Visit note: household appliance maker, new floor-care product

They want a round robot vacuum cleaner to sell beside their cordless vacuums, for homes with children and pets. Volume is 500,000 a year. They have their own toolroom, metal and plastics shops, finishing and assembly lines, plus the trade's usual suppliers of castings, extrusions, machined and sintered parts, rubber, springs, wire goods, motors, electronics and textiles. They want it to go together from units that each line can build and test separately.

**Floors.** It picks up dust, grit and hair from hard floors and short-pile rugs, and cleans right up to a skirting board. It has to pass under furniture with 105 mm of clearance and between chair legs 400 mm apart, and cross door strips and rug edges of 5 mm. Travel speed is 0.3 m/s or more. It must notice what it runs into and must not fall down stairs. It holds at least 0.3 litres of dirt.

**Energy.** It cleans for 2 hours on a charge, at a mean draw of 18 W, from a 14.4 V battery like the rest of their range. It uses their existing dock: two contacts 86 mm apart, 123 mm ahead of the robot's centre and 10 mm over the floor, giving 19 to 24 V and at most 1.25 A.

**Handling.** Mass is at most 4 kg. People carry it in one hand, so allow for a snatch of three times its weight. They also lean on it: 100 N on the top. Owners clear hair from whatever turns against the carpet without tools. The battery and other worn items come out with one cross-head screwdriver.

**Life and rules.** Plan for an hour a day for three years. It has to pass IEC 60335-2-2, and they ask for V-0 plastic in the housings round the battery and electronics.

**Design reasoning**

**What a 5 mm strip asks of the wheels**

I put the two driven wheels on the diameter, so that the robot turns almost within its own outline, and a caster in front. The design mass is 3.56 kg, or 35 N. My mass tally leaves about 5 N on the caster, so each wheel carries up to about 15 N. Heights below are over the floor, which is z = 92 in the drawing, with z running down from the top.

A 72 mm wheel that meets a 5 mm step has a lever of √(36² − 31²) = 18.3 mm, so it needs 15 × 0.0183 = 0.27 N·m. A 370-size brushed motor gives 6 W at 8,500 rpm, or 6.7 mN·m. Four spur stages give 32/11 × 35/13 × 37/12 × 32/12 = 64:1. At an assumed 0.9 a stage that makes 0.28 N·m, too little over 0.27 to rely on, and the driver's 0.7 A limit keeps the peak below 0.47. Top speed is 132 rpm, or 0.5 m/s. The 26 mm caster roller needs 1.3 times its load to mount the same step, about 6.5 N, against 2 × 0.28/0.036 = 15.6 N of rated thrust.

Fixed wheels would be simpler. But once the wheels have passed a strip, the cleaning head has to pass it too, and with the head fully raised the rear bar of its guard is only about 2.7 mm up. On a 5 mm strip the tail rides up by 2.3 mm and fixed wheels would hang in the air. So each wheel sits on a sprung arm that swings 27° and drops 31 mm. The arm is also the gear case, with the motor ahead of the wheel. The spring presses the wheel down; the rest of the weight passes from a bracket in the wheel housing to the arm's cover, right over the axle.

**Picking up dirt on 18 W**

Suction alone loses. The inlet is 159 × 5 mm. To draw air through it at 15 m/s takes 12 litres a second; at an assumed 1 kPa that is 12 W of air and about 35 W at the fan, twice the whole budget. So two rollers lift the dirt and a 7 W fan only carries the dust. A rubber beater of 30 mm turns at 1,800 rpm, and a 49 mm bristle roller turns against it at 1,070 rpm. One 385-size motor drives both; two idlers between them give the opposite sense.

The rollers hang in a deck that pivots at the rear and works 4° down. It rides by its own weight on two 1.5 mm ABS skids, which hold the vanes at the floor and the bristles about half a millimetre into it. A ski nose and a ramp on the guard lift the deck over edges. Nothing lifts it on deep pile, which the brief doesn't ask for.

For the skirting board, a three-armed side brush on the right turns at 400 rpm and reaches about 15 mm past the robot's side. The left side has none, so the robot follows walls on its right.

**Room for the bin**

The wheels and head fill the middle, so the battery goes in front and the bin behind. I could put the fan in the body, but then the air would cross a second joint after the filter each time the bin goes home. With the fan inside the bin there is one air joint, from head to bin, and the air leaves by the rear grille. The price is two sliding contacts. Inside, the bin is roughly 57 × 196 × 52 mm, less 0.14 litres for the filter hood: about 0.4 litres.

The battery is four 18650 cells, 14.4 V × 3.5 Ah = 50 Wh. A rib in its well lets it in one way only. It presses on four spring contacts on the main board, which lies just above. The charger gives it at most 1.2 A × 16.8 V = 20 W, and the dock can supply at least 19 × 1.25 = 24 W.

**Touch, edges and hands**

The bumper floats 4.5 mm on slotted guides and works two sprung levers, each breaking a light beam. It can skew, so a hit on one side works one lever. Four optical pairs watch for stairs. The front two sit about 148 mm ahead of the axle, half a second at 0.3 m/s.

The handle lies flush in the top and turns on two 3 mm pins. A snatch of 3 × 35 N puts 52 N on each pin. With 111 mm from pin support to middle, the arch sees 5.8 N·m, or 25 MPa in its 20 mm wide section. The thin spot is the top cover's bridge over each pin, 4.3 mm wide. If it were 1.15 mm thick, it would see about 43 MPa as a simple beam over the 3.1 mm eye, close to what PC-ABS bears. So it is 1.7 mm thick, for 43 × (1.15/1.7)² = 20 MPa, and the faceplate above it thins to 1.45 mm.

**Half a million a year**

At this volume the housings are injection moulded, with 0.6° of draft on most walls, bosses for thread-forming screws, and side pins where a pivot crosses the draw. Chassis, top and bottom covers, bin, fan housing, wheel housings, speaker housing and the sensors' carrier and holders are V-0 PC-ABS; the smoked centre panel is V-0 PC. Most shells are 3 mm, which is stiff but spends mass. Gears are moulded too, acetal against nylon in the wheel drives; only the small motor pinions are hobbed brass. Gear pins have a collar that stops them square in the wall. Contacts are stamped, with nickel plate; springs are coiled; foam gaskets are die-cut. The tyres, keypad and door seal are pressed in rubber moulds, and the bin's lip is cut from an extruded strip. Motors, battery, sensors, connectors and screws are bought.

**Wiring, building and opening it**

The wheel, head and side brush modules carry keyed plugs that meet sockets in the chassis as they drop in. Looms run round the nose to plugs at the main board's edge. Each wheel arm, the floating head and the bumper have a free loop of lead.

The lines build and test the modules, bin, top cover and bumper apart. The chassis then takes its sensors, main board, modules and bin, followed by the top cover, faceplate and bumper. Last come the caster, battery, bottom cover and side brush.

For hair, two latches free the guard and the rollers lift out; the caster and the side brush pull out by hand. A screw would hold the brush more simply, but then hair would call for a tool. So it snaps over two 0.3 mm barbs on its split nylon shaft. The halves are 1.9 mm thick and 7.1 mm long, and strain by 1.5 × 1.9 × 0.3/7.1² = 1.7% as it clicks, which nylon bears. For the battery, the side brush comes off and four screws free the bottom cover. A wheel module then needs three more.

**Against the brief**

- Under furniture: met, 92 mm high against 105.
- Chair legs: met, 339 mm wide, 354 with the bristles, against 400.
- 5 mm strips: torque not shown, with 4% in hand on a guessed efficiency. What the motor gives at 0.7 A has to be worked out, and the gearing lowered if that is too little; grip, and the head dragging behind the wheels, to be tested.
- Speed: met, 0.3 m/s, though the motors could do 0.5.
- Pick-up on floors and rugs: to be tested.
- Skirting board: reach met on the right side only; pick-up to be tested.
- Obstacles and stairs: to be tested. The caster touches only 29 mm behind the front sensors. So the controller keeps to 0.3 m/s on every run, also to the dock, and at an edge it brakes the wheel motors through their drivers, which takes 3.56 × 0.3²/(2 × 0.029) = 5.5 N. Each 10 ms of sensing delay uses up 3 mm of the 29, so the delay has to be worked into that sum.
- Dirt: missed. There is room for about 0.4 litres, but the open mouth's sill is only 13 mm over the bin's floor, so some may fall back out. Only 0.15 litres fits below it: the mouth needs a rubber flap, which the model doesn't have. Its hinge and stiffness have to be worked out, so that air and dirt still open it with 0.3 litres lying behind it.
- Two hours: the pack suffices if the robot draws 18 W, with 50/18 = 2.8 h for a new pack and 14.4 × 3.5 × 0.8/18 = 2.2 h at 80% capacity. Cheaper 2.6 Ah cells would give 37/18 = 2.1 h when new, and miss it once the pack had lost 4% of its capacity. The 18 W isn't shown: at rated load rollers, fan and side brush take 9.4 + 5.0 + 1.3 = 15.7 W, before motor losses and the wheels. Their mean loads have to be measured, and the fan or rollers slowed if the total is over.
- 14.4 V: met. Dock: met in its sizes, with pads 86 mm apart, 123 mm ahead and 10 mm up, flush with the underside; 0.4 mm shorter, they would hang 10.4 mm up. Docking itself is to be tested.
- Mass: met at 3.56 kg against 4, by my tally.
- One-hand snatch: strength suffices on paper, with 25 MPa in the handle's arch and 20 MPa in the bridges over its pins; to be tested.
- 100 N on top: to be tested. Pressed right over one wheel, it puts up to 115 N on that wheel's stop, 4.8 MPa in its 10 × 2.4 mm section, but the load also twists the arm by 115 × 0.023 = 2.6 N·m, for which its pivot and axle bearing have yet to be calculated.
- Hair without tools: met for the rollers and for the side brush, which pulls off. To be tested for the caster, which pulls out by hand, but whose axle has to be prised from its catches. Missed for the drive wheels, which are held by screws. Will the buyer accept a screwdriver for the wheels?
- Battery and worn modules with one screwdriver: met. The cover has 2.2 mm cross-head screws, like the modules; 2.9 mm screws would take a second driver size. The bonded sensors are not meant to be changed.
- Three years, about 1,100 hours: to be tested. Brushed motors are the likely limit, which is why they sit in exchangeable modules.
- IEC 60335-2-2: to be tested. V-0 housings: met round the battery and main board, and at the key board's panel and the sensors' carrier and holders. Missed at the main board's shield, the clean button and ring keys, the bumper with its window and turret, and the cliff lenses, which are plain PC, ABS or PC-ABS and need V-0 grades.
- Separate units for the lines: met.

**To do next**

1. Work out the bin's flap, and try it with 0.3 litres of dirt.
2. Hold the model's release until the flap and the missing V-0 grades are in, the sums left open above are done and the buyer has answered on the wheels.

design.py (build123d, millimetres) builds the pieces and their assembly, and ends with product, the parts list, where each made piece names the folder of its shop programs. Its other words: bodies: what moves as one, the first standing still; joins: how the copies of a body hold; joints: a tree, each at 0 in the pose drawn; stops: copies that meet at the end of a range; couples: gears, screws, belts and cables; followers: pushed along until they touch; springs: their two ends; cables: drawn only; order: each copy with the way it comes from, and how far; show: about six seconds of the product at work; bends: pressed aside as the other moves; limbs: a latch, tab or flap that bends as part of its piece; yearly: how many are made in a year; spec: the ratings, loads, sizes and flows of such a product; drives: what moves each axis. Part 1 of 5:

FILE: design.py
"""In the robot's own frame z runs from the top of the turret (0) to the floor that it cleans (92)
+y is forward and +x is its left. Housings are drawn in that frame, round parts about their axis."""
import math

from build123d import *


# Mouldings and screws
WALL, SKIN, SHELL, FLOOR, THIN, DRAFT, FULL_DRAFT = 2.4, 2.5, 3, 3.4, 1.6, 0.6, 1.5
SMALL_PILOT, SMALL_CLEAR, SMALL_BOSS = 1.8, 2.5, 5.0  # for 2.2 thread-forming screws
LARGE_PILOT, LARGE_CLEAR, LARGE_BOSS = 2.4, 3.2, 6.6  # for 2.9 thread-forming screws
TIGHT, PIN_TIGHT, GLUE_GAP, RUNNING = 0.04, 0.02, 0.08, 0.2
WASHER_T, LEAD_IN, SIDES = 0.5, 0.5, (1, -1)

# Headed pins: diameter, length, and from where to where the straight knurl runs that bites into the moulding
PINS = {"Handle pin": (3, 16, (0.5, 7.5)), "Caster axle": (3, 28, None), "Arm pivot pin": (3, 10, (0.4, 2.9)), "Gear pin": (2, 12, (0.2, 1.2)), "Deck pin": (3, 6, (0.4, 3)),
        "Head gear pin": (3, 12, (0.3, 1.2)), "Guard pin": (2, 10, (3.2, 6.8)), "Door pin": (2, 16, (0.4, 5))}
# A collar stops each gear pin square in its wall, and keeps it from walking out
PIN_COLLARS, COLLAR_Z = {"Gear pin": 3.2, "Head gear pin": 4.6}, (1.25, 1.75)

# Outer form
BODY_R, FLAT_R, FACE_R, CREASE_R, PANEL_R, RIM_R, RIM_FLAT_R = 165, 143, 145, 127, 96, 146.5, 151
TOP_Z, RIM_Z, SHOULDER_Z, SEAM_Z, EDGE_Z, UNDER_Z, GROUND_Z = 10, 13, 24.5, 66, 69.5, 82, 92
COVER_FRONT_R, SKIRT_FRONT_Y = 161.5, -4.5
COVER_SCREWS = [(57, 94), (122.5, -52)]
COVER_SEAT_Z, ARROW_FROM, ARROW_L = 79, 9.5, 4.5
PAD_AT, PAD_W, PAD_L, PAD_Z, PAD_T, PAD_SCREW_Y = (43, 123), 14.5, 19, 82, 0.4, 108.5
SKID_AT, SKID_W, SKID_L, SKID_PITCH = 87, 50, 30, 7.4
DISH_DEPTH, DISH_FLAT_R, DISH_R = 5.5, 30, 48
WHEEL_WINDOW = [(107, -42, 2), (138, -42, 3), (142, -16), (144, 5), (143, 31, 2), (128, 31), (128, 40, 1), (107, 40, 1)]
HEAD_WINDOW_X, HEAD_WINDOW_Y = 102.5, 31

# Top: deck, keys and handle
DECK_Z, WELL_Z, WELL_R, LEDGE_R = 15, 18.5, 97, 151
DECK_UNDER_Z, WELL_UNDER_Z = DECK_Z + FLOOR, WELL_Z + SHELL
TOP_SCREWS = [(58, 108), (101, 20), (94, -52)]
PANEL_SCREWS, PANEL_SCREW_SINK = [(36, 30), (36, -30)], 1.2
HOOK_ANGLES, HOOK_Z, HOOK_W = (45, 135, 210, 330), 24, 10
BUTTON_D, RING_D, KEY_ROW_L, KEY_W, KEY_Z = 34, 53, 74, 10, 9.6
KEY_ROWS = [(56, 3), (-58, 2)]
KEY_BOARD_W, KEY_BOARD_L, BOARD_T, KEY_SOCKET_Y = 88, 136, 1.6, 15
RING_KEY_Y, MAT_T, SWITCH_H = 22, 1, 2
KEY_WEB, KEY_GAP, KEY_FLANGE = 0.8, 0.2, 1.3  # the web's width at its foot, the room over a switch, the flange that keeps a key in
DISPLAY_Y, DAYS_Y, LAMPS_Y, DISPLAY_W, DISPLAY_SKIN = 37.5, 45.5, -38, 36, 1.4  # clock, weekdays and lamps shine through the smoked panel
SCOOP_Y, SCOOP_DEPTH = 74, 5.5
HANDLE_R, HANDLE_AXIS, KNUCKLE_X, HANDLE_PIN_X = (97, 117), (44.8, 14.8), (88.4, 108.5), 100
BRIDGE_X, HANDLE_EYE_D, HANDLE_SWING = (109.2, 113.5), 3.1, 94

# Bumper
BUMPER_R, BUMPER_CENTRE_Y, TUCK_R, TUCK_FROM, BUMPER_END_Y, BUMPER_INNER_R = 175, -4, 85, 20.4, 3, 150
BAND_Z, STRIP_Z, STRIP_INNER_R, BUMPER_TRAVEL = (25, 50), (66.8, 68.8), 160, 4.5
TONGUE_ANGLES, TONGUE_H = (75, 27), 1.4
STRIP_SCREW_IN, STRIP_SCREW_ANGLES, STRIP_END_ANGLE, POST_Z = 4.8, (82.5, 67.7, 48.9, 34.7), -4.6, 60
GUIDE_AT, GUIDE_D, GUIDE_SLOT = (86, 126), 5, 5.3
TURRET_Y, TURRET_D, TURRET_SEAT_Z = 158, 19, 8
CONE_D, CONE_Z, CONE_PEG = 7.6, (2.2, 5.8), 2
LEVER_AT, LEVER_TIP_X, LEVER_Z, LEVER_PIN_D = (53, 131), 88, (54.4, 58), 4.6
LEVER_SPRING_X, LEVER_SPRING_Y, BEAM_AT, BEAM_TAB = 78, (119, 134), (66, 115.5), 5.2
BUMP_SPRING = (6, 0.5, LEVER_SPRING_Y[1] - LEVER_SPRING_Y[0])  # outer diameter, wire, fitted length
EYE_ANGLES, EYE_R, CARRIER_Z = (41, 57.5, 75, 105, 122.5, 139), 153.5, 26  # they look out between the bumper's posts
CARRIER_SCREW_R, CARRIER_SCREW_ANGLES = 144.5, (83, 97)
DOCK_EYE_AT, TURRET_PLUG_R, TURRET_PLUG_ANGLE = (4.4, 154), 152.5, 66
CLIFFS, CLIFF_L, CLIFF_W, CLIFF_Z = [(153.5, 75), (153.5, 105), (158.4, 23), (158.4, 157)], 31, 7.4, (56, 73)
CLIFF_AIM, CLIFF_LED, LED_LEGS, HOLDER_T, CLIFF_SLOT = 16, (8.5, 61.5), 4, 4.5, (5.2, 24)

# Chassis
CHASSIS_R, PLATE_Z, BAY_FLOOR_Z = 158, 66.6, 29
PLATE_TOP = PLATE_Z - FLOOR
BAY_X, BAY_Y, JOG_Y, REAR_BAY_X, BAY_END_Y = 104.4, 31.3, -58, 111.5, -77
BATTERY_X, BATTERY_Y, BATTERY_Z, BATTERY_TOP_Z, BATTERY_KEY_X = 70, (33.8, 81.8), 37, 77.5, 45
BOARD_X, BOARD_Y, BOARD_Z, BOARD_SCREWS = 76, (35, 99), 24, [(62, 41), (62, 75)]
BATTERY_CONTACTS, CONTACT_W, CONTACT_T = [(9, 68), (9, 52)], 6, 0.3
SOCKETS = {"head": (-30, BOARD_Y[0]), "fan": (0, BOARD_Y[0]), "keys": (50, BOARD_Y[0]), "left wheel": (BOARD_X, 89), "right wheel": (-BOARD_X, 89),
           **{name: (x, BOARD_Y[1]) for name, x in (("side brush", -47.5), ("right side cliff", -37.8), ("right front cliff", -28), ("pads", -18.3), ("eyes", -3.6), ("caster", 11.2), ("bump", 21),
                                                    ("left front cliff", 30.8), ("left side cliff", 40.6), ("speaker", 49.2))}}
SPEAKER_AT, SPEAKER_D, SPEAKER_RIM, SPEAKER_BOX_Z, SHIELD_T = (100, 95), 28, 3, 48.5, 0.5
PAD_LEAD_AT, NOTCH_Z, EDGE_LEAD_Z, LOOM_Z = (27, 108), 33, 28.2, 45.5
REST_AT, BOARD_CORNER_R = (50, -50), 1.5

# Each module has a plug that mates with a socket in the chassis as it drops into its pocket
PLUG_L, PLUG_W, PLUG_H, SOCKET_H, PLUG_GAP, PLUG_PEG_X, PLUG_SEAT_D = 13, 5.5, 4, 5, 0.4, 3.5, 1.92
PLUG_STACK = SOCKET_H + PLUG_GAP + PLUG_H
WHEEL_PLUG, HEAD_PLUG, SIDE_PLUG, SHELF_Z = (93, 66.2), (-15, 28), (-5, 0), 23.4

# Stamped contacts: runs as (straight length, bend in degrees), width, thickness, bend radius, place and size of the hole
CONTACT_R, PAD_R = 0.6, 0.4
CHARGING_PAD = [(8.1, 90), (PAD_Z - PLATE_Z - 2 * PAD_R - 2 * PAD_T, -90), (PAD_L - 2 * PAD_R - 2 * PAD_T, -90), (4, 0)], PAD_W, PAD_T, PAD_R, 3.5, SMALL_CLEAR
BATTERY_CONTACT = [(5, 90), (7, 65), (8.2, 45), (1.5, 0)], CONTACT_W, CONTACT_T, CONTACT_R, 2, 1.5
FAN_CONTACT = [(7, 8.5), (14, -42), (3.5, 0)], CONTACT_W, CONTACT_T, CONTACT_R, 3, SMALL_CLEAR
BIN_CONTACT = [(20.6, -90), (5, 0)], CONTACT_W, PAD_T, PAD_R, 17, SMALL_CLEAR
BATTERY_PRESET, FAN_PRESET = (1, -7), (0, 5)  # the bend that preloads each leaf, and its angle when free less its angle as it sits

# Caster
CASTER_Y, CASTER_WELL_D, CASTER_FLOOR_Z, CASTER_BOSS_Z, CASTER_TURN = 128, 46, 59, 40, -32
CASTER_TRAIL, CASTER_AXLE_Z, CASTER_D, CASTER_W, STEM_D, FORK_Z = 9, 79, 26, 22, 5, 63
STEM_COLLAR, STEM_GROOVE = (8, CASTER_FLOOR_Z + 0.1, CASTER_FLOOR_Z + 1.5), (4, CASTER_BOSS_Z - 0.95, CASTER_BOSS_Z - 0.2)  # diameter, from, to
STEM_BORE, GRIP_RING, AXLE_SEAT, AXLE_LIP = 5.15, (4.5, 0.45), 3.04, 0.8  # the ring: inner diameter and wire
AXLE_CATCH_W, AXLE_CATCH_T, AXLE_CATCH_SLIT, AXLE_CATCH_Z = 2.4, 1, 1, 75  # width, thickness, the slit round it, and its root
CASTER_EYE_Y, CASTER_EYE_Z, CASTER_LEAD_Y = 100.4, 69.6, 91.5

# Wheel modules; gear trains are (module, driving teeth, driven teeth)
WHEEL_D, WHEEL_X, RIM_D, LUGS, LUG_DEPTH, WHEEL_HOLE_R = 72, (108.5, 125.5), 59, 20, 1.8, 20
TYRE_KEYS, TYRE_KEY_W, TYRE_KEY_H, WHEEL_WEB, TYRE_LIP, TYRE_STRETCH = 10, 3, 1.3, 3, 1.5, 0.6
AXLE, ARM_PIVOT, ARM_SWING = (0, 87), (64, 69), 27
ARM_X, ARM_SEAM_X, ARM_OUT_X, DRUM_X, CUP_X, BARREL_X = 126.3, 132.6, 138.3, 141, 108, 83.8
WHEEL_TRAIN = [(0.5, 11, 32), (0.6, 13, 35), (0.7, 12, 37), (0.8, 12, 32)]
WHEEL_TRAIN_WAYS = (-28, 8, -35, -55)
SHIFT, BACKLASH, GEAR_W, GEAR_L, PINION_L = 0.35, 0.1, 3.6, 8.4, 4
PINION = (*WHEEL_TRAIN[0][:2], 5 / 64 * IN)  # module, teeth, bore
BUSH_X, HUB_SEAT_X, HEX_FLATS, HUB_D, JOURNAL_D = 120, 111.5, 7, 10, 6
ARM_SCREWS = [(-10.5, 71.5), (32.5, 77), (46, 46)]
LOBE_R = (14, 11, 13.5, 16, 16)
SPRING_LUG, SPRING_ANCHOR, SPRING_X, SPRING_D, SPRING_POST_D = (49, 33), (-34, 26), 133, 6.5, 4.4
TOE_W, TOE_REACH, TOE_GAP, SHUT_OFF_DRAFT = 3, 3.7, 0.5, 3  # a toe on each post keeps the spring's hook: width, reach from the post's axis, room from the hook's middle
FENDER_R, FENDER_ANGLES = (37.3, 39), (184, 214)
HOUSING_R, HOUSING_X, HOUSING_Y, HOUSING_Z = 152.6, (80.4, 107.2), (-44.1, 34.2, 71), (21, 73.4)
HOUSING_SCREWS = [(84, 75.5), (138, -50), (112, -50)]
DROP_SWITCH_AT, DROP_SWITCH_Z, BLISTER_Z, SWITCH_HINGE, SWITCH_SWING = (118, 52), 31, 17.2, (-4.6, 6.5), 18
DROP_CAM_R, DROP_CAM_ANGLES, DROP_CAM_X, ARM_STOP_X = 31.2, (226, 247.5), 115, 138.6
MOTOR_D, MOTOR_L, MOTOR_SCREW_R, MOTOR_SHAFT, MOTOR_TAG_R = 24.4, 30.8, 8.5, 10, 9  # 370-size can, M2.5 at 17 pitch
MOTOR_BOSS, WHEEL_MOTOR_TAG, WHEEL_MOTOR_TURN = (6.4, 1.5), 3.3, 40
ENCODER_D, ENCODER_T, TAG_SLOT, WHEEL_LEAD_D, WHEEL_LEAD_END = 22, 1, (2.6, 0.8), 2.6, (91, 42.5, 53)

# Cleaning head
HEAD_PIVOT, HEAD_SWING, HEAD_MID_X = (-101, 68), 6.2, 2
# At work the head hangs HEAD_WORK down. The guard then lies level, its skids' height over the floor, and its front bar leaves the inlet open
HEAD_WORK, SKID_H, INLET_GAP, GUARD_RAMP, NOSE = 4, 1.5, 5, (-6, 4), (24.6, 69.6)
BEATER, BEATER_R, BRUSH, BRUSH_R = (-12, 71), 15, (-51, 64.5), 24.5  # with the skids on the floor the vanes graze it and the bristles sweep it
TUNNEL_R, DECK_X, APRON_Y, APRON_Z, DECK_REAR_Y, OUTLET_X = (16.3, 26.5), (-83.8, 99), 19.2, 72, -75.5, 81
DECK_ARM_X, DECK_ARM_Z, FRAME_ARM_X, FRAME_X, FRAME_Y, FRAME_Z = (104.5, 107.5), 60, (107.8, 111), 103.9, 31, 75
FRAME_SCREWS, RAIL_END_Y, FRAME_TAIL_Z = [(77, 36.5), (117, -73)], -91, 72.2
BIN_LEDGE_Y, BIN_LEDGE_Z = -111.8, (SEAM_Z + 0.15, 70)  # the end of the ledges that carry the bin's rear
GUARD_AXIS, GUARD_T, GUARD_X, GUARD_OPENING, GUARD_EAR_R = (15.5, 75.4), 1.8, (-88.5, 99), (-77, 82, -69, 4), 3.2
GUARD_HINGES, GUARD_SWING, GUARD_STEP_Y = (-75.5, 5, 91), 135.5, -9
WIRE_X, WIRE_Y, WIRE_D, WIRE_LEG, WIRE_BEND, WIRE_STAKE = [HEAD_MID_X + 35 * (k - 1.5) for k in range(4)], (-72.5, 6.5), 1, 5.5, 1.5, 1.25
GUARD_SKIDS, GUARD_SKID_Y, GUARD_SKID_W, GUARD_SKID_L = (-81.5, 87.5), -31, 5, 33
LATCH_X, LATCH_Y, LATCH_W, LATCH_CATCH_Z, LATCH_SWING = (-90, 94), -63.5, 10, 67, 4
LATCH_SEAT_Y, LATCH_SEAT_Z = -60, 84.3
LATCH_WEB, LATCH_PEG, LATCH_HEAD = 1.5, (7, 2.4), (9.4, 4.8, 0.9)
SHAFT_D, SHAFT_X, ROLLER_X, PEG = 5, (-84, 95.4), (-76.8, 79.6), 7.4
BEARING_X, BEARING_SQUARE = 80, 9
VANES, VANE_TWIST, VANE_NOTCH_R, CORE_D, TUFT_PITCH, TUFTS, TUFT_ROOT = 6, 14, 9.3, 13, 7, 10, 2.5
TUFT_ROWS, TUFT_DEPTH, TUFT_TIGHT = (40, 140, 220, 320), 2.5, 0.2
CASE_X, CASE_SEAM_X, LID_X = -84, -89, -99.5
HEAD_TRAIN, HEAD_MODULE, HEAD_TEETH = (0.6, 14, 42), 0.8, {"driver": 18, "beater": 22, "idler": 16, "brush": 37}
HEAD_PINION = (*HEAD_TRAIN[:2], 2.3 - PIN_TIGHT)  # module, teeth, bore
ROLLER_HUBS = [(BEATER, 13), (BRUSH, 15)]
HEAD_MOTOR_D, HEAD_MOTOR_L, HEAD_MOTOR_SCREW_R, HEAD_MOTOR_BOSS, HEAD_MOTOR_TURN = 27.7, 38, 8, (10, 2.5), 42  # 385-size can, M2.5 at 16 pitch
CASE_SCREWS, CASE_SHORT_SCREW = [(20, 66), (-17, 43), (-30, 35.5)], (-62, 42)
LID_PILOTS = [(2, 8, (0, 32)), (2, 8, (-28, 82)), (8, 2, (24, 55)), (8, 2, (-68, 50))]
PIEZO_X, PIEZO_D, ROOF_RIBS, LEAD_FORK_X = 36, 20, (56, 76), -25

# Side brush
SIDE_AT, SIDE_TILT, SIDE_ARM_ANGLES = (-113, 88, 76.5), 2.5, (45, 165, 285)
SIDE_TRAIN, SIDE_TRAIN_WAYS = [(0.5, 11, 50), (0.5, 11, 52)], (25, 10)
SIDE_RING_D, SIDE_HUB_D, SIDE_ARM_R, SIDE_TIP_R, SIDE_ARM_SLOPE = 31, 26, 41, 73, 10
SIDE_FLOOR_Z, SIDE_SEAM_Z, SIDE_PARTING_Z, SIDE_POCKET_Z = -15, -4.6, -7.8, 58
SIDE_SCREWS, SIDE_EAR_T = [(-101, 110.5), (-66, 89.5)], 2.6
SIDE_MOTOR_L = 22
SIDE_SQUARE, SIDE_SHOULDER_Z, SIDE_TIP_Z = 5, -2.7, 6.2
SIDE_BARB, SIDE_SLIT = 0.25, 1.2  # on the shaft's split end, over which the brush snaps
SIDE_ARM_W, SIDE_BOSS_D, SIDE_SEAT_Z, SIDE_HUB_Z = 5, 9.4, 4, 0.8

# Bin
BIN_X, BIN_Y, BIN_BEND_Y, BIN_TOP_Z, BIN_MOUTH = 104, -78, -109, 24, (79.4, 43.6)
BIN_INNER_Z = BIN_TOP_Z + SHELL
DOOR_X, DOOR_AXIS, DOOR_SWING, DOOR_PIN_X = 87.6, (-80.2, 77.1), 97, 99
DOOR_PIN_SEAT = 2 - PIN_TIGHT / 2  # the knurl holds; a tighter seat would crack polycarbonate
SEAL_T, SEAL_CHEEK_Y, SEAL_LIP = 0.8, -69.5, (10, 25)  # the lip: length and slope
LIP_X, LIP_TIP = 80, (-75.7, 82.6)
LIP_T, LIP_HEEL_Z = 0.6, 79.8
FINGER_T, FINGER_Z, FINGER_SWING = 1.9, 43, 3.5  # the door's two catches
BIN_SCREWS = [(97.3, -93.6), (97, -121.8), (57, -145.5)]
BIN_LUG_X, BIN_LUG_Y, BIN_LUG_H, BIN_LUG_RAMP = (107.4, 110.6), -107, 3.5, (2.5, 2)  # the ramp: length and rise
GRILLE_X, GRILLE_Z, GRILLE_PITCH, GRILLE_SLOTS = 45.5, 29, 3.9, 9
RELEASE_X, RELEASE_R, RELEASE_POST, RELEASE_TRAVEL, CATCH_Z = 39, 159, (27, -149.4), 2.2, 20.1
RELEASE_SPRING = (6, 0.45, 5.6)
FAN_Z, FAN_WALL_Y, FAN_D, FAN_INLET_D, FAN_BLADES, FAN_BLADE_H = 50.5, -138.5, 44, 28, 9, 8
FAN_MOUNT_Y, FAN_MOUNT_D, FAN_GAP, FAN_SHAFT, VOLUTE = -134.5, 22.4, 0.5, 16, [(23.3, -62), (27.5, -20), (35, 22)]  # the volute: radius and angle
FILTER_R, FILTER_Z, FILTER_Y, FILTER_PANES, FILTER_PITCH, FILTER_PLAY = 52, 22, -97, 8, 11.5, 0.3
GASKET_T, GASKET_W, GASKET_SQUEEZE = 2, 4, 0.6  # foam under the filter's rim
FILTER_SEAT_Z, FILTER_SEAT_Y = BIN_INNER_Z + GASKET_T - GASKET_SQUEEZE, FAN_WALL_Y + GASKET_T - GASKET_SQUEEZE
FAN_CONTACT_AT, BIN_CONTACT_Y = (8, -79), -104

LEAN = math.degrees(math.atan(TOP_Z / (TURRET_Y - TURRET_D / 2 + CREASE_R)))
LYING = Pos(0, 0, -(TURRET_Y - TURRET_D / 2) * math.sin(math.radians(LEAN))) * Rot(LEAN, 0, 0)


# Plane geometry and sketches

def polar(r, angle, about=(0, 0)):
    return about[0] + r * math.cos(math.radians(angle)), about[1] + r * math.sin(math.radians(angle))


def heading(a, b):
    return math.degrees(math.atan2(b[1] - a[1], b[0] - a[0]))


def crossing(a, ra, b, rb, side=1):
    """The point ra from a and rb from b."""
    d = math.dist(a, b)
    return polar(ra, heading(a, b) + side * math.degrees(math.acos((ra * ra + d * d - rb * rb) / (2 * ra * d))), a)


def swung(point, angle, about):
    return polar(math.dist(about, point), heading(about, point) + angle, about)


def pairs(*points):
    """Each point on the left and on the right."""
    return [(s * p[0], *p[1:]) for p in points for s in SIDES]


def sheet_of(edges):
    face = Face(Wire(edges))
    return Sketch([face if face.normal_at().Z > 0 else -face])


def poly(*corners):
    """A polygon; a third number rounds its corner."""
    points = [Vector(*c[:2]) for c in corners]
    runs = []
    for k, (p, c) in enumerate(zip(points, corners)):
        if len(c) < 3 or not c[2]:
            runs.append([p])
            continue
        back, on = (points[k - 1] - p).normalized(), (points[(k + 1) % len(points)] - p).normalized()
        half = math.radians(back.get_angle(on)) / 2
        reach = c[2] / math.tan(half)
        runs.append([p + back * reach, p + (back + on).normalized() * (c[2] / math.sin(half) - c[2]), p + on * reach])
    edges = []
    for run, following in zip(runs, runs[1:] + runs[:1]):
        if len(run) == 3:
            edges.append(Edge.make_three_point_arc(*run))
        if (run[-1] - following[0]).length > 1e-6:
            edges.append(Edge.make_line(run[-1], following[0]))
    return sheet_of(edges)


def symmetric(*half):
    return poly(*half, *[(-c[0], *c[1:]) for c in reversed(half)])


def rect(u0, u1, v0, v1, r=0):
    return poly((u0, v0, r), (u1, v0, r), (u1, v1, r), (u0, v1, r))


def oblong(w, h, at=(0, 0), r=0, turn=0):
    return Pos(*at) * Rot(0, 0, turn) * rect(-w / 2, w / 2, -h / 2, h / 2, r)


def disc(d, *centres):
    return Sketch([Face(Wire.make_circle(d / 2, Plane((*c, 0)))) for c in centres or [(0, 0)]])


def link(a, ra, b, rb):
    """Two circles and their outer tangents."""
    way, spread = heading(a, b), math.degrees(math.acos((ra - rb) / math.dist(a, b)))
    near = [polar(ra, way + t, a) for t in (spread, 180, -spread)]
    far = [polar(rb, way + t, b) for t in (-spread, 0, spread)]
    return sheet_of([Edge.make_three_point_arc(*near), Edge.make_line(near[2], far[0]), Edge.make_three_point_arc(*far), Edge.make_line(far[2], near[0])])


def sector(r0, r1, a0, a1, about=(0, 0)):
    outer, inner = ([polar(r, a, about) for a in (a0, (a0 + a1) / 2, a1)] for r in (r1, r0))
    return sheet_of([Edge.make_three_point_arc(*outer), Edge.make_line(outer[2], inner[2]), Edge.make_three_point_arc(*inner[::-1]), Edge.make_line(inner[0], outer[0])])


def hexagon(flats):
    return poly(*[polar(flats / math.sqrt(3), 60 * k) for k in range(6)])


def union(sketches):
    first, *rest = sketches
    return first + rest if rest else first


def mirrored(sketch):
    """The sketch and its mirror image across x = 0."""
    return sketch + Sketch([f if f.normal_at().Z > 0 else -f for f in sketch.mirror(Plane.YZ).faces()])


def teeth(module, count, shift=0):
    """Involute teeth of 20 degrees, with backlash; the first points along +x."""
    involute, pressure = lambda a: math.tan(a) - a, math.radians(20)
    base, tip, root = module * count / 2 * math.cos(pressure), module * (count / 2 + 1 + shift), module * (count / 2 - 1.25 + shift)
    half = lambda r: math.degrees((math.pi / 2 + 2 * shift * math.tan(pressure) - BACKLASH) / count + involute(pressure) - involute(math.acos(min(base / r, 1))))
    foot = root if root > base - 0.1 * module else base
    radii, pitch, edges = (foot, (foot + tip) / 2, tip), 360 / count, []
    for k in range(count):
        rising, falling = ([polar(r, k * pitch + s * half(r)) for r in radii] for s in (-1, 1))
        gap = [polar(root, k * pitch + half(foot)), polar(root, (k + 1) * pitch - half(foot))]
        edges += [Edge.make_three_point_arc(*rising), Edge.make_line(rising[2], falling[2]), Edge.make_three_point_arc(*falling[::-1]), Edge.make_line(*gap)]
        if foot > root:
            edges += [Edge.make_line(falling[0], gap[0]), Edge.make_line(gap[1], polar(foot, (k + 1) * pitch - half(foot)))]
    return sheet_of(edges)


def centre_distance(module, a, b):
    return module * (a + b) / 2


def meshed(turn, at, count, other_at, other_count):
    """How far a gear is turned to mesh with one that stands at turn."""
    way = heading(at, other_at)
    return way + 180 + 180 / other_count - (turn - way) * count / other_count


# Features: sketches lie in (x, y) along Z, in (y, z) along X and in (x, z) along Y

AXES = {"Z": (Plane.XY, Vector(0, 0, 1)), "X": (Plane.YZ, Vector(1, 0, 0)), "Y": (Plane.XZ, Vector(0, 1, 0))}


def prism(sketch, start, end, axis="Z", draft=DRAFT):
    """The sketch extruded: true at start, and narrowing by the draft toward end."""
    plane, way = AXES[axis]
    solids = []
    for face in sketch.faces():
        solid = Solid.extrude(Pos(way * start) * plane.location * face, way * (end - start))
        if draft:
            flanks = [f for f in solid.faces() if abs(f.normal_at().dot(way)) < 0.5]
            solid = solid.draft(flanks, Plane(way * start, z_dir=way * (end - start)), draft)
        solids.append(solid)
    return Part(solids)


def turned(section, start=0, end=360, about=(0, 0)):
    """An (r, z) section revolved about an upright axis."""
    return Part([Solid.revolve(Pos(*about) * Rot(0, 0, start) * Plane.XZ.location * f, end - start, Axis((*about, 0), (0, 0, 1))) for f in section.faces()])


def pad(sketch, start, end, axis="Z", draft=DRAFT):
    add(prism(sketch, start, end, axis, draft).solids())


def pocket(sketch, mouth, floor, axis="Z", draft=DRAFT):
    cut(prism(sketch, mouth, floor, axis, draft))


def pierce(sketch, start, end, axis="Z"):
    pocket(sketch, start, end, axis, 0)


def join(*shapes):
    add([s for shape in shapes for s in shape.solids()])


def cut(*shapes):
    add([s for shape in shapes for s in shape.solids()], mode=Mode.SUBTRACT)


def keep(shape):
    add(shape, mode=Mode.INTERSECT)


def common(a, b):
    return Part((a & b).solids())


def bosses(points, root, tip, depth, large=False, axis="Z"):
    """Screw bosses from root to tip, with pilot holes from the tip."""
    pad(disc(LARGE_BOSS if large else SMALL_BOSS, *points), root, tip, axis)
    pocket(disc(LARGE_PILOT if large else SMALL_PILOT, *points), tip, tip + math.copysign(depth, root - tip), axis)


def lead_ins(d, centres, mouth, way, axis="Z"):
    """Chamfers at the mouths of bores that run that way."""
    pocket(disc(d + 2 * LEAD_IN, *centres), mouth, mouth + way * (LEAD_IN + 0.1), axis, 45)


def other_hand(piece):
    with BuildPart() as part:
        add(piece.mirror(Plane.YZ))
    return part.part


def placed(at, z_way=(0, 0, 1), x_way=None):
    return Plane(at, x_dir=x_way, z_dir=z_way).location


def on_axle(x, centre, way=1, turn=0):
    """A round piece on a cross axis, its z toward way."""
    return placed((x, *centre), (way, 0, 0), (0, *polar(1, turn)))


# Places that follow from the sizes

WHEEL_CENTRES = [AXLE]  # motor, three compound gears, axle
for stage, way in reversed(list(zip(WHEEL_TRAIN, WHEEL_TRAIN_WAYS))):
    WHEEL_CENTRES.insert(0, polar(centre_distance(*stage), way, WHEEL_CENTRES[0]))
WHEEL_MOTOR = WHEEL_CENTRES[0]
WHEEL_MOTOR_SCREWS = [polar(MOTOR_SCREW_R, WHEEL_MOTOR_TURN + a, WHEEL_MOTOR) for a in (0, 180)]
GEAR_X = ARM_X + THIN + RUNNING
SPRING_ENDS = [polar(SPRING_POST_D / 2 + RUNNING, heading(SPRING_ANCHOR, SPRING_LUG), SPRING_ANCHOR), polar(-SPRING_POST_D / 2, heading(SPRING_ANCHOR, SPRING_LUG), SPRING_LUG)]
WHEEL_SPRING = (SPRING_D, 0.8, round(math.dist(*SPRING_ENDS), 1))

DECK_ROOF_Z = BRUSH[1] - TUNNEL_R[1] - WALL
HEAD_MOTOR = polar(32.7, -48, BEATER)
HEAD_COMPOUND = crossing(BEATER, centre_distance(HEAD_MODULE, HEAD_TEETH["driver"], HEAD_TEETH["beater"]), HEAD_MOTOR, centre_distance(*HEAD_TRAIN))
FIRST_IDLER = polar(centre_distance(HEAD_MODULE, HEAD_TEETH["beater"], HEAD_TEETH["idler"]), 238, BEATER)
SECOND_IDLER = crossing(FIRST_IDLER, HEAD_MODULE * HEAD_TEETH["idler"], BRUSH, centre_distance(HEAD_MODULE, HEAD_TEETH["idler"], HEAD_TEETH["brush"]))
HEAD_PINS = [HEAD_COMPOUND, FIRST_IDLER, SECOND_IDLER]
HEAD_MOTOR_SCREWS = [polar(HEAD_MOTOR_SCREW_R, HEAD_MOTOR_TURN + a, HEAD_MOTOR) for a in (0, 180)]
HEAD_MOTOR_TAGS = [polar(MOTOR_TAG_R, HEAD_MOTOR_TURN + 90 * s, HEAD_MOTOR) for s in SIDES]
ROOF_WAY = heading(BEATER, BRUSH) + math.degrees(math.acos((TUNNEL_R[0] - TUNNEL_R[1]) / math.dist(BEATER, BRUSH)))
PIEZO_AT = polar(17, ROOF_WAY - 90, polar(TUNNEL_R[0] + WALL, ROOF_WAY, BEATER))
PIEZO_PLACE = placed((PIEZO_X, *PIEZO_AT), (0, *polar(1, ROOF_WAY)), (1, 0, 0))
ALL_CASE_SCREWS = CASE_SCREWS + [CASE_SHORT_SCREW]
LID_SEAT_X, THRUST_X = CASE_SEAM_X - 2, CASE_X - THIN - GEAR_L - 2 * RUNNING
LATCH_ROCK = (DECK_REAR_Y + 7, LATCH_SEAT_Z + LATCH_WEB / 2)
REAR_BAR_X = (LATCH_X[0] + LATCH_W / 2 + 0.6, LATCH_X[1] - LATCH_W / 2 - 0.6)


def over_floor(y, gap):
    """The z, in the raised head, of what stands that gap over the floor at work."""
    pitch = math.radians(HEAD_WORK)
    return HEAD_PIVOT[1] + (GROUND_Z - gap - HEAD_PIVOT[1] - (y - HEAD_PIVOT[0]) * math.sin(pitch)) / math.cos(pitch)


WIRE_ENDS = [(y, over_floor(y, gap) - 0.4) for y, gap in zip(WIRE_Y, (SKID_H, INLET_GAP))]

SIDE_PLACE = Location(SIDE_AT, Vector(SIDE_AT[1], -SIDE_AT[0], 0), SIDE_TILT)  # its outer side dips toward the floor
SIDE_COMPOUND = polar(centre_distance(*SIDE_TRAIN[1]), SIDE_TRAIN_WAYS[1])
SIDE_MOTOR = polar(centre_distance(*SIDE_TRAIN[0]), SIDE_TRAIN_WAYS[0], SIDE_COMPOUND)
SIDE_MOTOR_SCREWS = [polar(MOTOR_SCREW_R, SIDE_TRAIN_WAYS[0] + a, SIDE_MOTOR) for a in (90, 270)]
SIDE_LID_SCREW = polar(8, SIDE_TRAIN_WAYS[0], SIDE_MOTOR)
SIDE_POST = crossing((0, 0), 17.8, SIDE_COMPOUND, 17.3)
SIDE_PLUG_PLACE = SIDE_PLACE * placed((*SIDE_PLUG, SIDE_FLOOR_Z), (0, 0, -1), (0, 1, 0))
SIDE_SOCKET = tuple((SIDE_PLUG_PLACE * Pos(0, 0, PLUG_H + 1.6)).position - Vector(0, 0, SOCKET_H + PLUG_GAP - 1.6))
SIDE_ARM_PLACE = Pos(SIDE_ARM_R, 0, 8.6) * Rot(0, -SIDE_ARM_SLOPE, 0)  # the end of an arm
SIDE_ARM_ENDS, BUNDLE_ROOT = [Rot(0, 0, 120 * k) * SIDE_ARM_PLACE for k in range(3)], (2.4, 6)

BUMPER_CENTRE = (0, BUMPER_CENTRE_Y)
TUCK_CENTRE = polar(BUMPER_R - TUCK_R, TUCK_FROM, BUMPER_CENTRE)
STRIP_POSTS = [(*polar(BUMPER_R - STRIP_SCREW_IN, a, BUMPER_CENTRE), a) for a in STRIP_SCREW_ANGLES] + [(*polar(TUCK_R - STRIP_SCREW_IN, STRIP_END_ANGLE, TUCK_CENTRE), STRIP_END_ANGLE)]
STRIP_SCREWS = pairs(*[p[:2] for p in STRIP_POSTS])
LEVER_TIP = (LEVER_TIP_X, BUMPER_CENTRE_Y + math.sqrt((BUMPER_R - SHELL - 3.13) ** 2 - LEVER_TIP_X ** 2))
SPEAKER_SCREWS = [polar(SPEAKER_D / 2 + 5, heading((0, 0), SPEAKER_AT) + 90 * s, SPEAKER_AT) for s in SIDES]
SPEAKER_SEAT_Z = PLATE_TOP - SPEAKER_RIM - 0.05
BEAM_SCREW = (BEAM_AT[0], BEAM_AT[1] - BEAM_TAB)
CARRIER_SCREWS = [polar(CARRIER_SCREW_R, a) for a in CARRIER_SCREW_ANGLES]
KEYS = [(KEY_ROW_L / n * (k - (n - 1) / 2), y) for y, n in KEY_ROWS for k in range(n)]
DOMES = [(0, 0), (0, RING_KEY_Y), (0, -RING_KEY_Y)]
KEY_BOARD_Z = WELL_Z - BOARD_T
FAN_MOTOR_SCREWS = [(0, FAN_Z + s * MOTOR_SCREW_R) for s in SIDES]
IMPELLER_Y = FAN_WALL_Y - WALL - FAN_GAP - FAN_BLADE_H
TUFT_X = [TUFT_PITCH * (k + 1) for k in range(TUFTS)]


def cliff_plan(grow=0):
    return union([oblong(CLIFF_W + 2 * grow, CLIFF_L + 2 * grow, polar(r, a), 3 + grow, a) for r, a in CLIFFS])


def bay_plan(grow=0):
    return symmetric((BAY_X + grow, BAY_Y + grow), (BAY_X + grow, JOG_Y + grow), (REAR_BAY_X + grow, JOG_Y + grow), (REAR_BAY_X + grow, -200))


def bin_plan(grow=0, front=BIN_Y):
    x, y = BIN_X + grow, BIN_BEND_Y + 0.41 * grow
    return symmetric((x, front + grow), (x, y), (x + 30, y - 30), (x + 30, -200))


def housing_plan(grow=0):
    (motor_x, wheel_x), (rear, step, front) = HOUSING_X, HOUSING_Y
    outline = poly((wheel_x - grow, rear - grow), (170, rear - grow), (170, front + grow), (motor_x - grow, front + grow), (motor_x - grow, step - grow), (wheel_x - grow, step - grow))
    return outline & disc(2 * (HOUSING_R + grow))


def blister_plan(grow=0):
    return rect(HOUSING_X[1] + 0.6 - grow, ARM_X + 3.8 + grow, -26 - grow, 16 + grow)


def side_plan(grow=0, post=True):
    return union([disc(SIDE_RING_D + 2 * grow), disc(30 + 2 * grow, SIDE_COMPOUND), disc(28 + 2 * grow, SIDE_MOTOR)] + post * [disc(SMALL_BOSS + 3.4 + 2 * grow, SIDE_POST)])


def battery_plan(grow=0):
    return rect(-BATTERY_X - grow, BATTERY_X + grow, BATTERY_Y[0] - grow, BATTERY_Y[1] + grow, 4 + grow)


def battery_key(grow=0):
    """A rib off the well's middle, and the pack's groove: turned round, the pack doesn't go in."""
    return oblong(WALL + 2 * grow, 7 + 2 * grow, (BATTERY_KEY_X, BATTERY_Y[1]))


def plug_pegs(d, at=(0, 0), turn=0):
    return disc(d, *[polar(s * PLUG_PEG_X, turn, at) for s in SIDES])


def plug_plan(at, grow, front):
    """The outline of a module's plug, carried on to the wall in front of it."""
    return rect(at[0] - PLUG_L / 2 - grow, at[0] + PLUG_L / 2 + grow, at[1] - PLUG_W / 2 - 0.4 * grow, front)


def side_bridge(length, grow):
    return oblong(PLUG_W + 1 + 2 * grow, length, SIDE_SOCKET[:2])


# Body

def lead_notches():
    notches = [oblong(12, 20, (SOCKETS[name][0], BOARD_Y[0] - 9)) for name in ("head", "fan", "keys")]
    return prism(union(notches), BOARD_Z - 1, NOTCH_Z) + prism(mirrored(oblong(6, 5, (WHEEL_PLUG[0], HOUSING_Y[2] + 2))), SHELF_Z - WALL - 1, NOTCH_Z - 3)

def make_chassis():
    outline = disc(2 * CHASSIS_R)
    floor_z, battery_z, well_z = BAY_FLOOR_Z - FLOOR, BATTERY_Z - FLOOR, CASTER_FLOOR_Z - FLOOR
    caster, posts, side = (0, CASTER_Y), pairs(TOP_SCREWS[0]), Pos(*SIDE_AT[:2])
    inner_x, front_y = HOUSING_X[0] - 0.4, HOUSING_Y[2] + 0.4
    with BuildPart() as part:
        pad(outline + cliff_plan(THIN), PLATE_TOP, PLATE_Z, draft=0)
        # Front rim, low under the bump levers, and the ribs of the nose
        rim = lambda start, end: sector(CHASSIS_R - 0.5 - FLOOR, CHASSIS_R - 0.5, start, end)
        pad(rim(30, 150), PLATE_TOP, LEVER_Z[1] + 1.8)
        nose_ribs = [rect(x - 1, x + 1, BATTERY_Y[1] + 1, 104.5) for x in (-48, -12, 12, 48)] + [rect(-68.5, 80, 95, 97)]
        pad(mirrored(rim(30, 52)) + rim(68, 112) + nose_ribs, PLATE_TOP, LOOM_Z + 2)
        # Side walls, wheel pockets and bulkheads
        bulkheads = [rect(x, 160, y - WALL, y) for x, y in ((BAY_X + 1, HOUSING_Y[0] - 0.6), (REAR_BAY_X + 1, -64), (REAR_BAY_X + 1, -83.4))] + [rect(118.6, 118.6 + WALL, -84, HOUSING_Y[0] - 2)]
        wheel_pocket = rect(inner_x - FLOOR, 134, BAY_Y + 1, front_y + FLOOR) - rect(inner_x, 140, 0, front_y)
        pad(mirrored(rim(-38.5, 15) + (union(bulkheads) & disc(2 * CHASSIS_R - 4)) + wheel_pocket), PLATE_TOP, BOARD_Z)
        # Bay for the cleaning head, open to the bin
        pad(bay_plan(WALL) & disc(2 * CHASSIS_R - 2), PLATE_TOP, floor_z)
        pocket(bay_plan(), PLATE_Z, BAY_FLOOR_Z)
        pocket(rect(-REAR_BAY_X, REAR_BAY_X, -200, BAY_END_Y + 0.4), PLATE_Z, BOARD_Z - 1)
        ribs = [rect(x - 1, x + 1, -68, 8) for x in range(16, 81, 16)] + [rect(4, 88, y - 1, y + 1) for y in range(-64, 0, 15)]
        pad(mirrored(union(ribs)), floor_z, WELL_UNDER_Z + 0.3)
        pad(mirrored(oblong(3, 12, REST_AT)), BAY_FLOOR_Z, DECK_ROOF_Z)
        # Battery well, with the window for the contacts
        well = battery_plan(FLOOR) & rect(-100, 100, BAY_Y + 0.2, 100)
        pad(well, PLATE_TOP, battery_z)
        pad(well, PLATE_TOP, BATTERY_TOP_Z - 1)
        pocket(battery_plan(), BATTERY_TOP_Z - 1, BATTERY_Z)
        pierce(rect(-16, 16, 43, 77, 5), battery_z - 1, BATTERY_Z + 1)
        pad(battery_key() & battery_plan(1.5), BATTERY_Z, BATTERY_TOP_Z - 1)
        # Posts of the sensor carrier
        pad(disc(SMALL_BOSS + 0.8, *CARRIER_SCREWS), PLATE_TOP, CARRIER_Z + 2)
        pocket(disc(SMALL_PILOT, *CARRIER_SCREWS), CARRIER_Z + 2, CARRIER_Z + 11)
        # Caster well and its stem bearing
        pad(disc(CASTER_WELL_D + 2 * WALL, caster), PLATE_TOP, well_z)
        pad(disc(CASTER_WELL_D + 2 * WALL, caster), PLATE_TOP, 73)
        pocket(disc(CASTER_WELL_D, caster), 73, CASTER_FLOOR_Z)
        pad(disc(10, caster), well_z, CASTER_BOSS_Z)
        pierce(disc(STEM_BORE, caster), CASTER_BOSS_Z, CASTER_FLOOR_Z)
        lead_ins(STEM_BORE, [caster], CASTER_FLOOR_Z, -1)
        # The sensor that watches the roller: its seat, its window and the hole for its plug
        pad(disc(5.6, (0, CASTER_EYE_Y)), PLATE_Z, CASTER_EYE_Z)
        pocket(oblong(11, 8, (0, CASTER_EYE_Y + 2)), 74, CASTER_EYE_Z)
        pierce(disc(2.5 + GLUE_GAP, (0, CASTER_EYE_Y)) + oblong(8, 5, (0, CASTER_LEAD_Y), 1), PLATE_TOP, CASTER_EYE_Z)
        # Pockets of the cliff sensors and of the side brush module, openings for the wheel modules
        pad(side * side_plan(1 + WALL) + disc(SMALL_BOSS + 1.4, *SIDE_SCREWS), PLATE_Z, SIDE_POCKET_Z - WALL)
        pad(cliff_plan(THIN), PLATE_TOP, CLIFF_Z[0] - 2)
        pocket(cliff_plan(), PLATE_Z, CLIFF_Z[0])
        pocket(union([oblong(*CLIFF_SLOT, polar(r, a), 1.5, a) for r, a in CLIFFS]), LOOM_Z, CLIFF_Z[0])
        pocket(mirrored(housing_plan(0.3)), PLATE_Z, SIDE_POCKET_Z - FLOOR)
        pocket(side * side_plan(1), PLATE_Z, SIDE_POCKET_Z)
        pierce(side * disc(MOTOR_D + 3.6, SIDE_MOTOR), SIDE_POCKET_Z, SIDE_POCKET_Z - WALL)
        # Sockets of the modules: a bridge over the side brush's pocket, a shelf over each wheel's, and the floor of the head's bay
        pad(side_bridge(PLUG_L + 1.4 + 2 * WALL, 0), SIDE_POCKET_Z - WALL, SIDE_SOCKET[2] - WALL)
        pocket(side_bridge(PLUG_L + 1.4, 0.2), SIDE_POCKET_Z, SIDE_SOCKET[2])
        pierce(side * link((SIDE_PLUG[0] + 4, 0), 4.5, SIDE_MOTOR, 4.5), SIDE_POCKET_Z, SIDE_POCKET_Z - WALL)
        pad(mirrored(plug_plan(WHEEL_PLUG, 1.5, front_y + FLOOR - 0.5)), PLATE_TOP, SHELF_Z - WALL, draft=0)
        pocket(mirrored(plug_plan(WHEEL_PLUG, 4, HOUSING_Y[2] + 0.3)), PLATE_Z, SHELF_Z)
        pierce(mirrored(plug_pegs(PLUG_SEAT_D, WHEEL_PLUG)), SHELF_Z, SHELF_Z - WALL)
        pierce(plug_pegs(PLUG_SEAT_D, HEAD_PLUG), BAY_FLOOR_Z, floor_z)
        pierce(plug_pegs(PLUG_SEAT_D, SIDE_SOCKET[:2], 90), SIDE_SOCKET[2], SIDE_SOCKET[2] - WALL)
        # Hollow plinths of the charging pads, hollow pillars of the top cover
        pad(mirrored(oblong(PAD_W, PAD_L - 2 * PAD_T - 0.6, PAD_AT)), PLATE_Z, PAD_Z - PAD_T)
        pocket(mirrored(oblong(PAD_W - 4, PAD_L - 5, PAD_AT)), PLATE_TOP, PAD_Z - 3)
        pad(disc(10.4, *posts), PLATE_TOP, 26)
        pocket(disc(6.4, *posts), PLATE_Z, 28)
        bosses(posts, 26, DECK_UNDER_Z, 8.4, True)
        bosses(pairs(*TOP_SCREWS[1:]), floor_z, DECK_UNDER_Z, 10.4, True)
        bosses(pairs(*BOARD_SCREWS), battery_z, BOARD_Z + BOARD_T, 10, True)
        bosses(pairs(*COVER_SCREWS), PLATE_Z, COVER_SEAT_Z - 2, 11.4)
        bosses(pairs(*FRAME_SCREWS), PLATE_Z, FRAME_Z, 9.4)
        sunk = pairs(*HOUSING_SCREWS, (PAD_AT[0], PAD_SCREW_Y))
        pad(disc(SMALL_BOSS, *sunk), PLATE_TOP, PLATE_Z - 9)
        pocket(disc(SMALL_PILOT, *sunk, *SIDE_SCREWS), PLATE_Z, PLATE_Z - 7.8)
        # Bumper guides, lever pivots, spring seats and seats of the light barriers
        pad(disc(GUIDE_D, *pairs(GUIDE_AT)), PLATE_Z, STRIP_Z[1] + 1.5)
        pad(disc(8, *pairs(LEVER_AT)), PLATE_TOP, LEVER_Z[1] + 0.1)
        pad(disc(LEVER_PIN_D, *pairs(LEVER_AT)), LEVER_Z[1] + 0.1, LEVER_Z[0] - 0.2)
        pocket(disc(SMALL_PILOT, *pairs(LEVER_AT)), LEVER_Z[0] - 0.2, LEVER_Z[0] + 7.5)
        x, y = LEVER_SPRING_X, LEVER_SPRING_Y[0]
        pad(mirrored(rect(x - 5, x + 5, y - 2, y + 6) - rect(x - 3.2, x + 3.2, y + 0.05, y + 7)), PLATE_TOP, LEVER_Z[0] - 2)
        pad(mirrored(link(BEAM_AT, 2.6, BEAM_SCREW, 2.5)), PLATE_TOP, LEVER_Z[1] + 1.4)
        pierce(disc(2.6, *pairs(BEAM_AT)) + disc(SMALL_PILOT, *pairs(BEAM_SCREW)), LEVER_Z[1], PLATE_Z)
        # Speaker seat and its port; the sound leaves under the bottom cover, by the wheel window and the rim. Cable holes
        pad(disc(SPEAKER_D + 3.4, SPEAKER_AT) - disc(SPEAKER_D + RUNNING, SPEAKER_AT), PLATE_TOP, SPEAKER_SEAT_Z + 0.2, draft=0)
        bosses(SPEAKER_SCREWS, PLATE_TOP, SPEAKER_SEAT_Z, 5.2)
        pierce(disc(SPEAKER_D - 6, SPEAKER_AT) + mirrored(oblong(10, 3, (PAD_LEAD_AT[0] + 3.3, PAD_LEAD_AT[1]), 1)), PLATE_TOP, PLATE_Z)
        cut(lead_notches())
    return part.part


def hull(inset=0):
    """The round underside, inset from its outer face."""
    r = BODY_R - inset
    return turned(poly((0, SEAM_Z - 10 * bool(inset)), (r, SEAM_Z - 10 * bool(inset)), (r, SEAM_Z + 1), (r - 0.05, EDGE_Z - 0.45 * inset, 1.5), (FLAT_R - 0.25 * inset, UNDER_Z - inset), (0, UNDER_Z - inset)))


def underside(inset=0):
    """The hull with the dish of the side brush and the collars round brush and caster."""
    floor, top, brush = UNDER_Z - DISH_DEPTH - inset, UNDER_Z - inset, SIDE_AT[:2]
    dish = turned(poly((0, floor), (DISH_FLAT_R + 4, floor, 25), (DISH_R + 3, top + 1.2), (0, top + 1.2)), about=brush)
    collar = turned(poly((0, floor - 7), (26 - inset / 2, floor - 7), (18 - inset / 2, floor - 0.2), (0, floor - 0.2)), about=brush)
    nose = turned(poly((0, top - 12), (36 - inset / 2, top - 12), (24.5 - inset / 2, top - 2), (0, top - 2)), about=(0, CASTER_Y))
    return hull(inset) - dish + collar + nose


def make_bottom_cover():
    screws, top = pairs(*COVER_SCREWS), UNDER_Z
    with BuildPart() as part:
        join(underside())
        cut(common(underside(SKIN), prism(disc(400), 0, top - SHELL, draft=0)))
        # In front it ends over the bumper strip
        pierce(rect(-200, 200, SKIRT_FRONT_Y, 200) - disc(2 * COVER_FRONT_R), 0, 100)
        pierce(bin_plan(-1.5, HEAD_WINDOW_Y + 1.5) + bin_plan(0.6, BIN_BEND_Y - 1), 0, 100)
        pierce(mirrored(poly(*WHEEL_WINDOW)) + disc(CASTER_WELL_D, (0, CASTER_Y)) + disc(SIDE_RING_D + 1.2, SIDE_AT[:2]), 0, 100)
        pierce(union([oblong(CLIFF_W + 12, CLIFF_L + 1.2, polar(r + 5.4, a), 3.6, a) for r, a in CLIFFS]), 0, 100)
        pierce(mirrored(oblong(PAD_W + 0.8, PAD_L + 0.8, PAD_AT)), 0, 100)
        pocket(mirrored(oblong(PAD_W + 4, PAD_L + 4, PAD_AT)), top, top - 0.8, draft=45)
        # A lug in each window holds the cliff sensor in its pocket
        join(common(prism(union([oblong(2.6, 4, polar(r - CLIFF_W / 2 - 0.3, a), turn=a) for r, a in CLIFFS]), top, CLIFF_Z[1] + 0.05), hull(0.3)))
        pierce(mirrored(rect(127, 137, 30, 37)), top - SHELL, top - SKIN)  # room for the wheel arms
        # Screw wells
        pad(disc(14, *screws), top - 1, COVER_SEAT_Z - 2, draft=30)
        pocket(disc(12.5, *screws), top, COVER_SEAT_Z, draft=40)
        pierce(disc(SMALL_CLEAR, *screws), 0, 100)
        # An arrow points to each screw
        arrows = [poly((x - ARROW_FROM, y), (x - ARROW_FROM - ARROW_L, y + ARROW_L / 2), (x - ARROW_FROM - ARROW_L, y - ARROW_L / 2)) for x, y in COVER_SCREWS]
        pierce(mirrored(union(arrows)), top - 0.3, top)
        # Studded skid, label fields and rear nubs
        pierce(oblong(SKID_W, SKID_L, (0, SKID_AT), 7), top - 1, top)
        rows = [(12, 5), (7.6, 6), (3.2, 5), (-6.6, 6), (-11, 5)]
        pad(union([oblong(4, 4, (SKID_PITCH * (k - (n - 1) / 2), SKID_AT + y), turn=45) for y, n in rows for k in range(n)]), top - 1, top + 0.2, draft=35)
        pad(oblong(40, 2.6, (0, SKID_AT - 1.8), 1.2), top - 1, top + 1, draft=15)
        pierce(rect(-67, 71, 37, 68, 8) + rect(75, 118, 57, 82, 2), top - 0.3, top)
        pad(disc(7, *pairs((113, -66))), top, top + 1.2, draft=55)
        # Ribs that hold the battery down and stiffen the nose
        pad(mirrored(rect(30, 31.4, BATTERY_Y[0] + 4, BATTERY_Y[1] - 4)) + rect(-0.7, 0.7, BATTERY_Y[0] + 4, 70), top - SHELL, BATTERY_TOP_Z, draft=0)
        ribs = mirrored(rect(20, 22, 87, 104) + rect(21, 50, 99, 101) + rect(122, 124, -72, -60) + rect(53, 55, 104, 130) + rect(30, 32, 112, 138)) + rect(-50, 50, 87, 89) + rect(66, 68, 87, 122) + rect(84, 86, 84, 112) + rect(102, 104, 76, 96) + rect(66, 103, 92, 94)
        pad(ribs, top - SHELL, FRAME_Z - 5)
    return part.part


def rim_section(inset=0):
    """The rounded shoulder and side wall, as the top cover and the bin have it."""
    low = SEAM_Z + bool(inset)
    return [(RIM_R + inset + 0.2, RIM_Z + inset), (RIM_FLAT_R - 0.35 * inset, RIM_Z + inset, 0 if inset else 4), (BODY_R - 0.5 - inset, SHOULDER_Z + 0.45 * inset, 2), (BODY_R - inset, low)]


def skirt_plan():
    return mirrored(poly((BIN_X + 0.6, SKIRT_FRONT_Y), (BIN_X + 0.6, BIN_BEND_Y + 0.3), (BIN_X + 40.6, BIN_BEND_Y - 39.7), (200, BIN_BEND_Y - 39.7), (200, SKIRT_FRONT_Y)))


def make_top_cover():
    under, well = DECK_UNDER_Z, WELL_UNDER_Z
    y, z = HANDLE_AXIS
    with BuildPart() as part:
        # Deck with the sunken key well
        join(turned(poly((0, WELL_Z), (WELL_R - 0.2, WELL_Z), (WELL_R, DECK_Z), (RIM_R - 0.4, DECK_Z), (RIM_R - 0.4, under), (WELL_R + WALL, under), (WELL_R + WALL - 0.2, well), (0, well))))
        pad(sector(FACE_R - 2, LEDGE_R, 14, 166), DECK_Z, under, draft=0)
        # Side skirts
        skirt = poly((FACE_R, under), (FACE_R, DECK_Z), (RIM_R, DECK_Z), *rim_section(), (BODY_R - SHELL, SEAM_Z), (BODY_R - 0.5 - FLOOR, SHOULDER_Z + 1.4), (152.6, under))
        join(common(turned(skirt, 170, 370), prism(skirt_plan(), RIM_Z - 1, SEAM_Z + 1)))
        # Ribs over the bin, and the rib that its catch hooks behind
        pad(mirrored(union([rect(x - 0.7, x + 0.7, -math.sqrt(140 ** 2 - x * x), -math.sqrt(WELL_R ** 2 - x * x) - 1) for x in (22, 44, 66)])), under, well - 0.3)
        pad(sector(RIM_R - 2.9, RIM_R - 0.5, 262, 278), under, CATCH_Z)
        # Wall that shades the sensors, its ribs, and the windows over the tyres
        pad(mirrored(sector(136.5, 139.5, 35, 82)), under, LOOM_Z - 10)
        pad(mirrored(sector(111, 113, 44, 82) + [Rot(0, 0, a) * rect(100, 138, -1, 1) for a in (48, 74)]), under, BOARD_Z - 1.5)
        pocket(mirrored(blister_plan(0.5)), under, DECK_Z)
        pierce((mirrored(housing_plan(0.5)) + disc(7, *pairs(*BOARD_SCREWS))) & disc(2 * WELL_R + 8), WELL_Z + WALL, well)
        # Slots and catches for the faceplate's hooks
        pad(union([oblong(2, HOOK_W + 4, polar(FACE_R + 1.2, a), turn=a) for a in HOOK_ANGLES]), under, HOOK_Z)
        pierce(union([oblong(3.4, HOOK_W + 0.6, polar(FACE_R - 1.5, a), turn=a) for a in HOOK_ANGLES]), DECK_Z - 1, under + 0.01)
        # Handle pivots: a slot for each knuckle, a groove and a bridge for each pin
        pierce(mirrored(rect(KNUCKLE_X[0] - 5, BRIDGE_X[0], y - 5.2, y + 7)), DECK_Z - 1, well + 1)
        pad(mirrored(rect(*BRIDGE_X, y - 4.5, y + 4.5)), DECK_Z, TOP_Z + 1.55, draft=0)
        for s in SIDES:
            pierce(disc(HANDLE_EYE_D, HANDLE_AXIS), s * KNUCKLE_X[1], s * 133, "X")
        pierce(mirrored(rect(BRIDGE_X[1], 133, y - 1.6, y + 1.6)), DECK_Z - 1, DECK_Z + 0.3)
        pierce(mirrored(rect(*BRIDGE_X, y - 1.6, y + 1.6)), z + 0.2, well)
        # Screws and cable ways
        contacts = pairs(FAN_CONTACT_AT)
        pad(disc(SMALL_BOSS, *contacts), WELL_Z, TOP_Z + SHELL)
        pocket(disc(SMALL_PILOT, *contacts), well, TOP_Z + SHELL + 1.2)
        pad(union([oblong(1.2, 5, (x + s * (CONTACT_W / 2 + 0.75), y)) for x, y in contacts for s in SIDES]), well, well + 0.8, draft=0)  # they keep each leaf straight
        pierce(disc(LARGE_CLEAR, *pairs(*TOP_SCREWS)) + disc(SMALL_CLEAR, *pairs(*PANEL_SCREWS)) + oblong(10, 16, (SOCKETS["keys"][0], KEY_SOCKET_Y + 2), 2), DECK_Z - 1, well + 1)
        pierce(disc(4.8, *pairs(*PANEL_SCREWS)), well - PANEL_SCREW_SINK, well)
        pierce(oblong(10, 12, (0, LEDGE_R), 2), DECK_Z - 1, well)
    return part.part


def handle_plan(grow=0):
    inner, outer = HANDLE_R
    return (disc(2 * (outer + grow)) - disc(2 * (inner - grow))) & rect(-150, 150, HANDLE_AXIS[0], 150)


def faceplate_form(inset=0):
    return poly((0, TOP_Z + inset), (CREASE_R, TOP_Z + inset), (FACE_R + 5, TOP_Z + inset + 3.5), (FACE_R + 5, 40), (0, 40))


def make_faceplate():
    inner = PANEL_R + 0.4
    with BuildPart() as part:
        join(turned(poly((inner, TOP_Z), (CREASE_R, TOP_Z), (FACE_R, TOP_Z + 2.7, 0.6), (FACE_R, DECK_Z), (FACE_R - 1.5, DECK_Z), (FACE_R - 1.6, DECK_Z - 0.5), (CREASE_R, TOP_Z + SKIN), (inner + 2.2, TOP_Z + SKIN), (inner + 2.1, DECK_Z), (inner + 0.7, DECK_Z), (inner + 0.6, TOP_Z + 2), (inner, TOP_Z + 2))))
        pierce((disc(2 * HANDLE_R[1] + 0.8) + rect(-120, 120, 0, HANDLE_AXIS[0] + 6)) & rect(-BRIDGE_X[0], BRIDGE_X[0], HANDLE_AXIS[0] - 5.2, 150), 0, 20)
        pierce(link((0, TURRET_Y), 11.6, (0, TURRET_Y - BUMPER_TRAVEL), 11.6), 0, 20)
        pierce(mirrored(oblong(6, 10, (sum(BRIDGE_X) / 2, HANDLE_AXIS[0]))), TOP_Z + 1.45, DECK_Z)
        # Ribs that rest on the top cover, so that it bears a hand's weight
        pad(sector(CREASE_R - 5, CREASE_R - 3.5, 165, 375) + [Rot(0, 0, a) * rect(inner + 1.5, CREASE_R - 4, -0.7, 0.7) for a in range(180, 361, 20)], TOP_Z + SKIN, DECK_Z - 0.1)
        # Four snap hooks
        hook = poly((FACE_R - 1.8, DECK_Z - 0.7), (FACE_R - 0.1, DECK_Z - 0.7), (FACE_R + 0.05, HOOK_Z + 0.05), (FACE_R + 0.75, HOOK_Z + 0.05), (FACE_R + 0.75, HOOK_Z + 0.6), (FACE_R - 0.3, HOOK_Z + 2.8), (FACE_R - 1.3, HOOK_Z + 2.8))
        join(*[Rot(0, 0, a) * prism(hook, -HOOK_W / 2, HOOK_W / 2, "Y", 0) for a in HOOK_ANGLES])
    return part.part
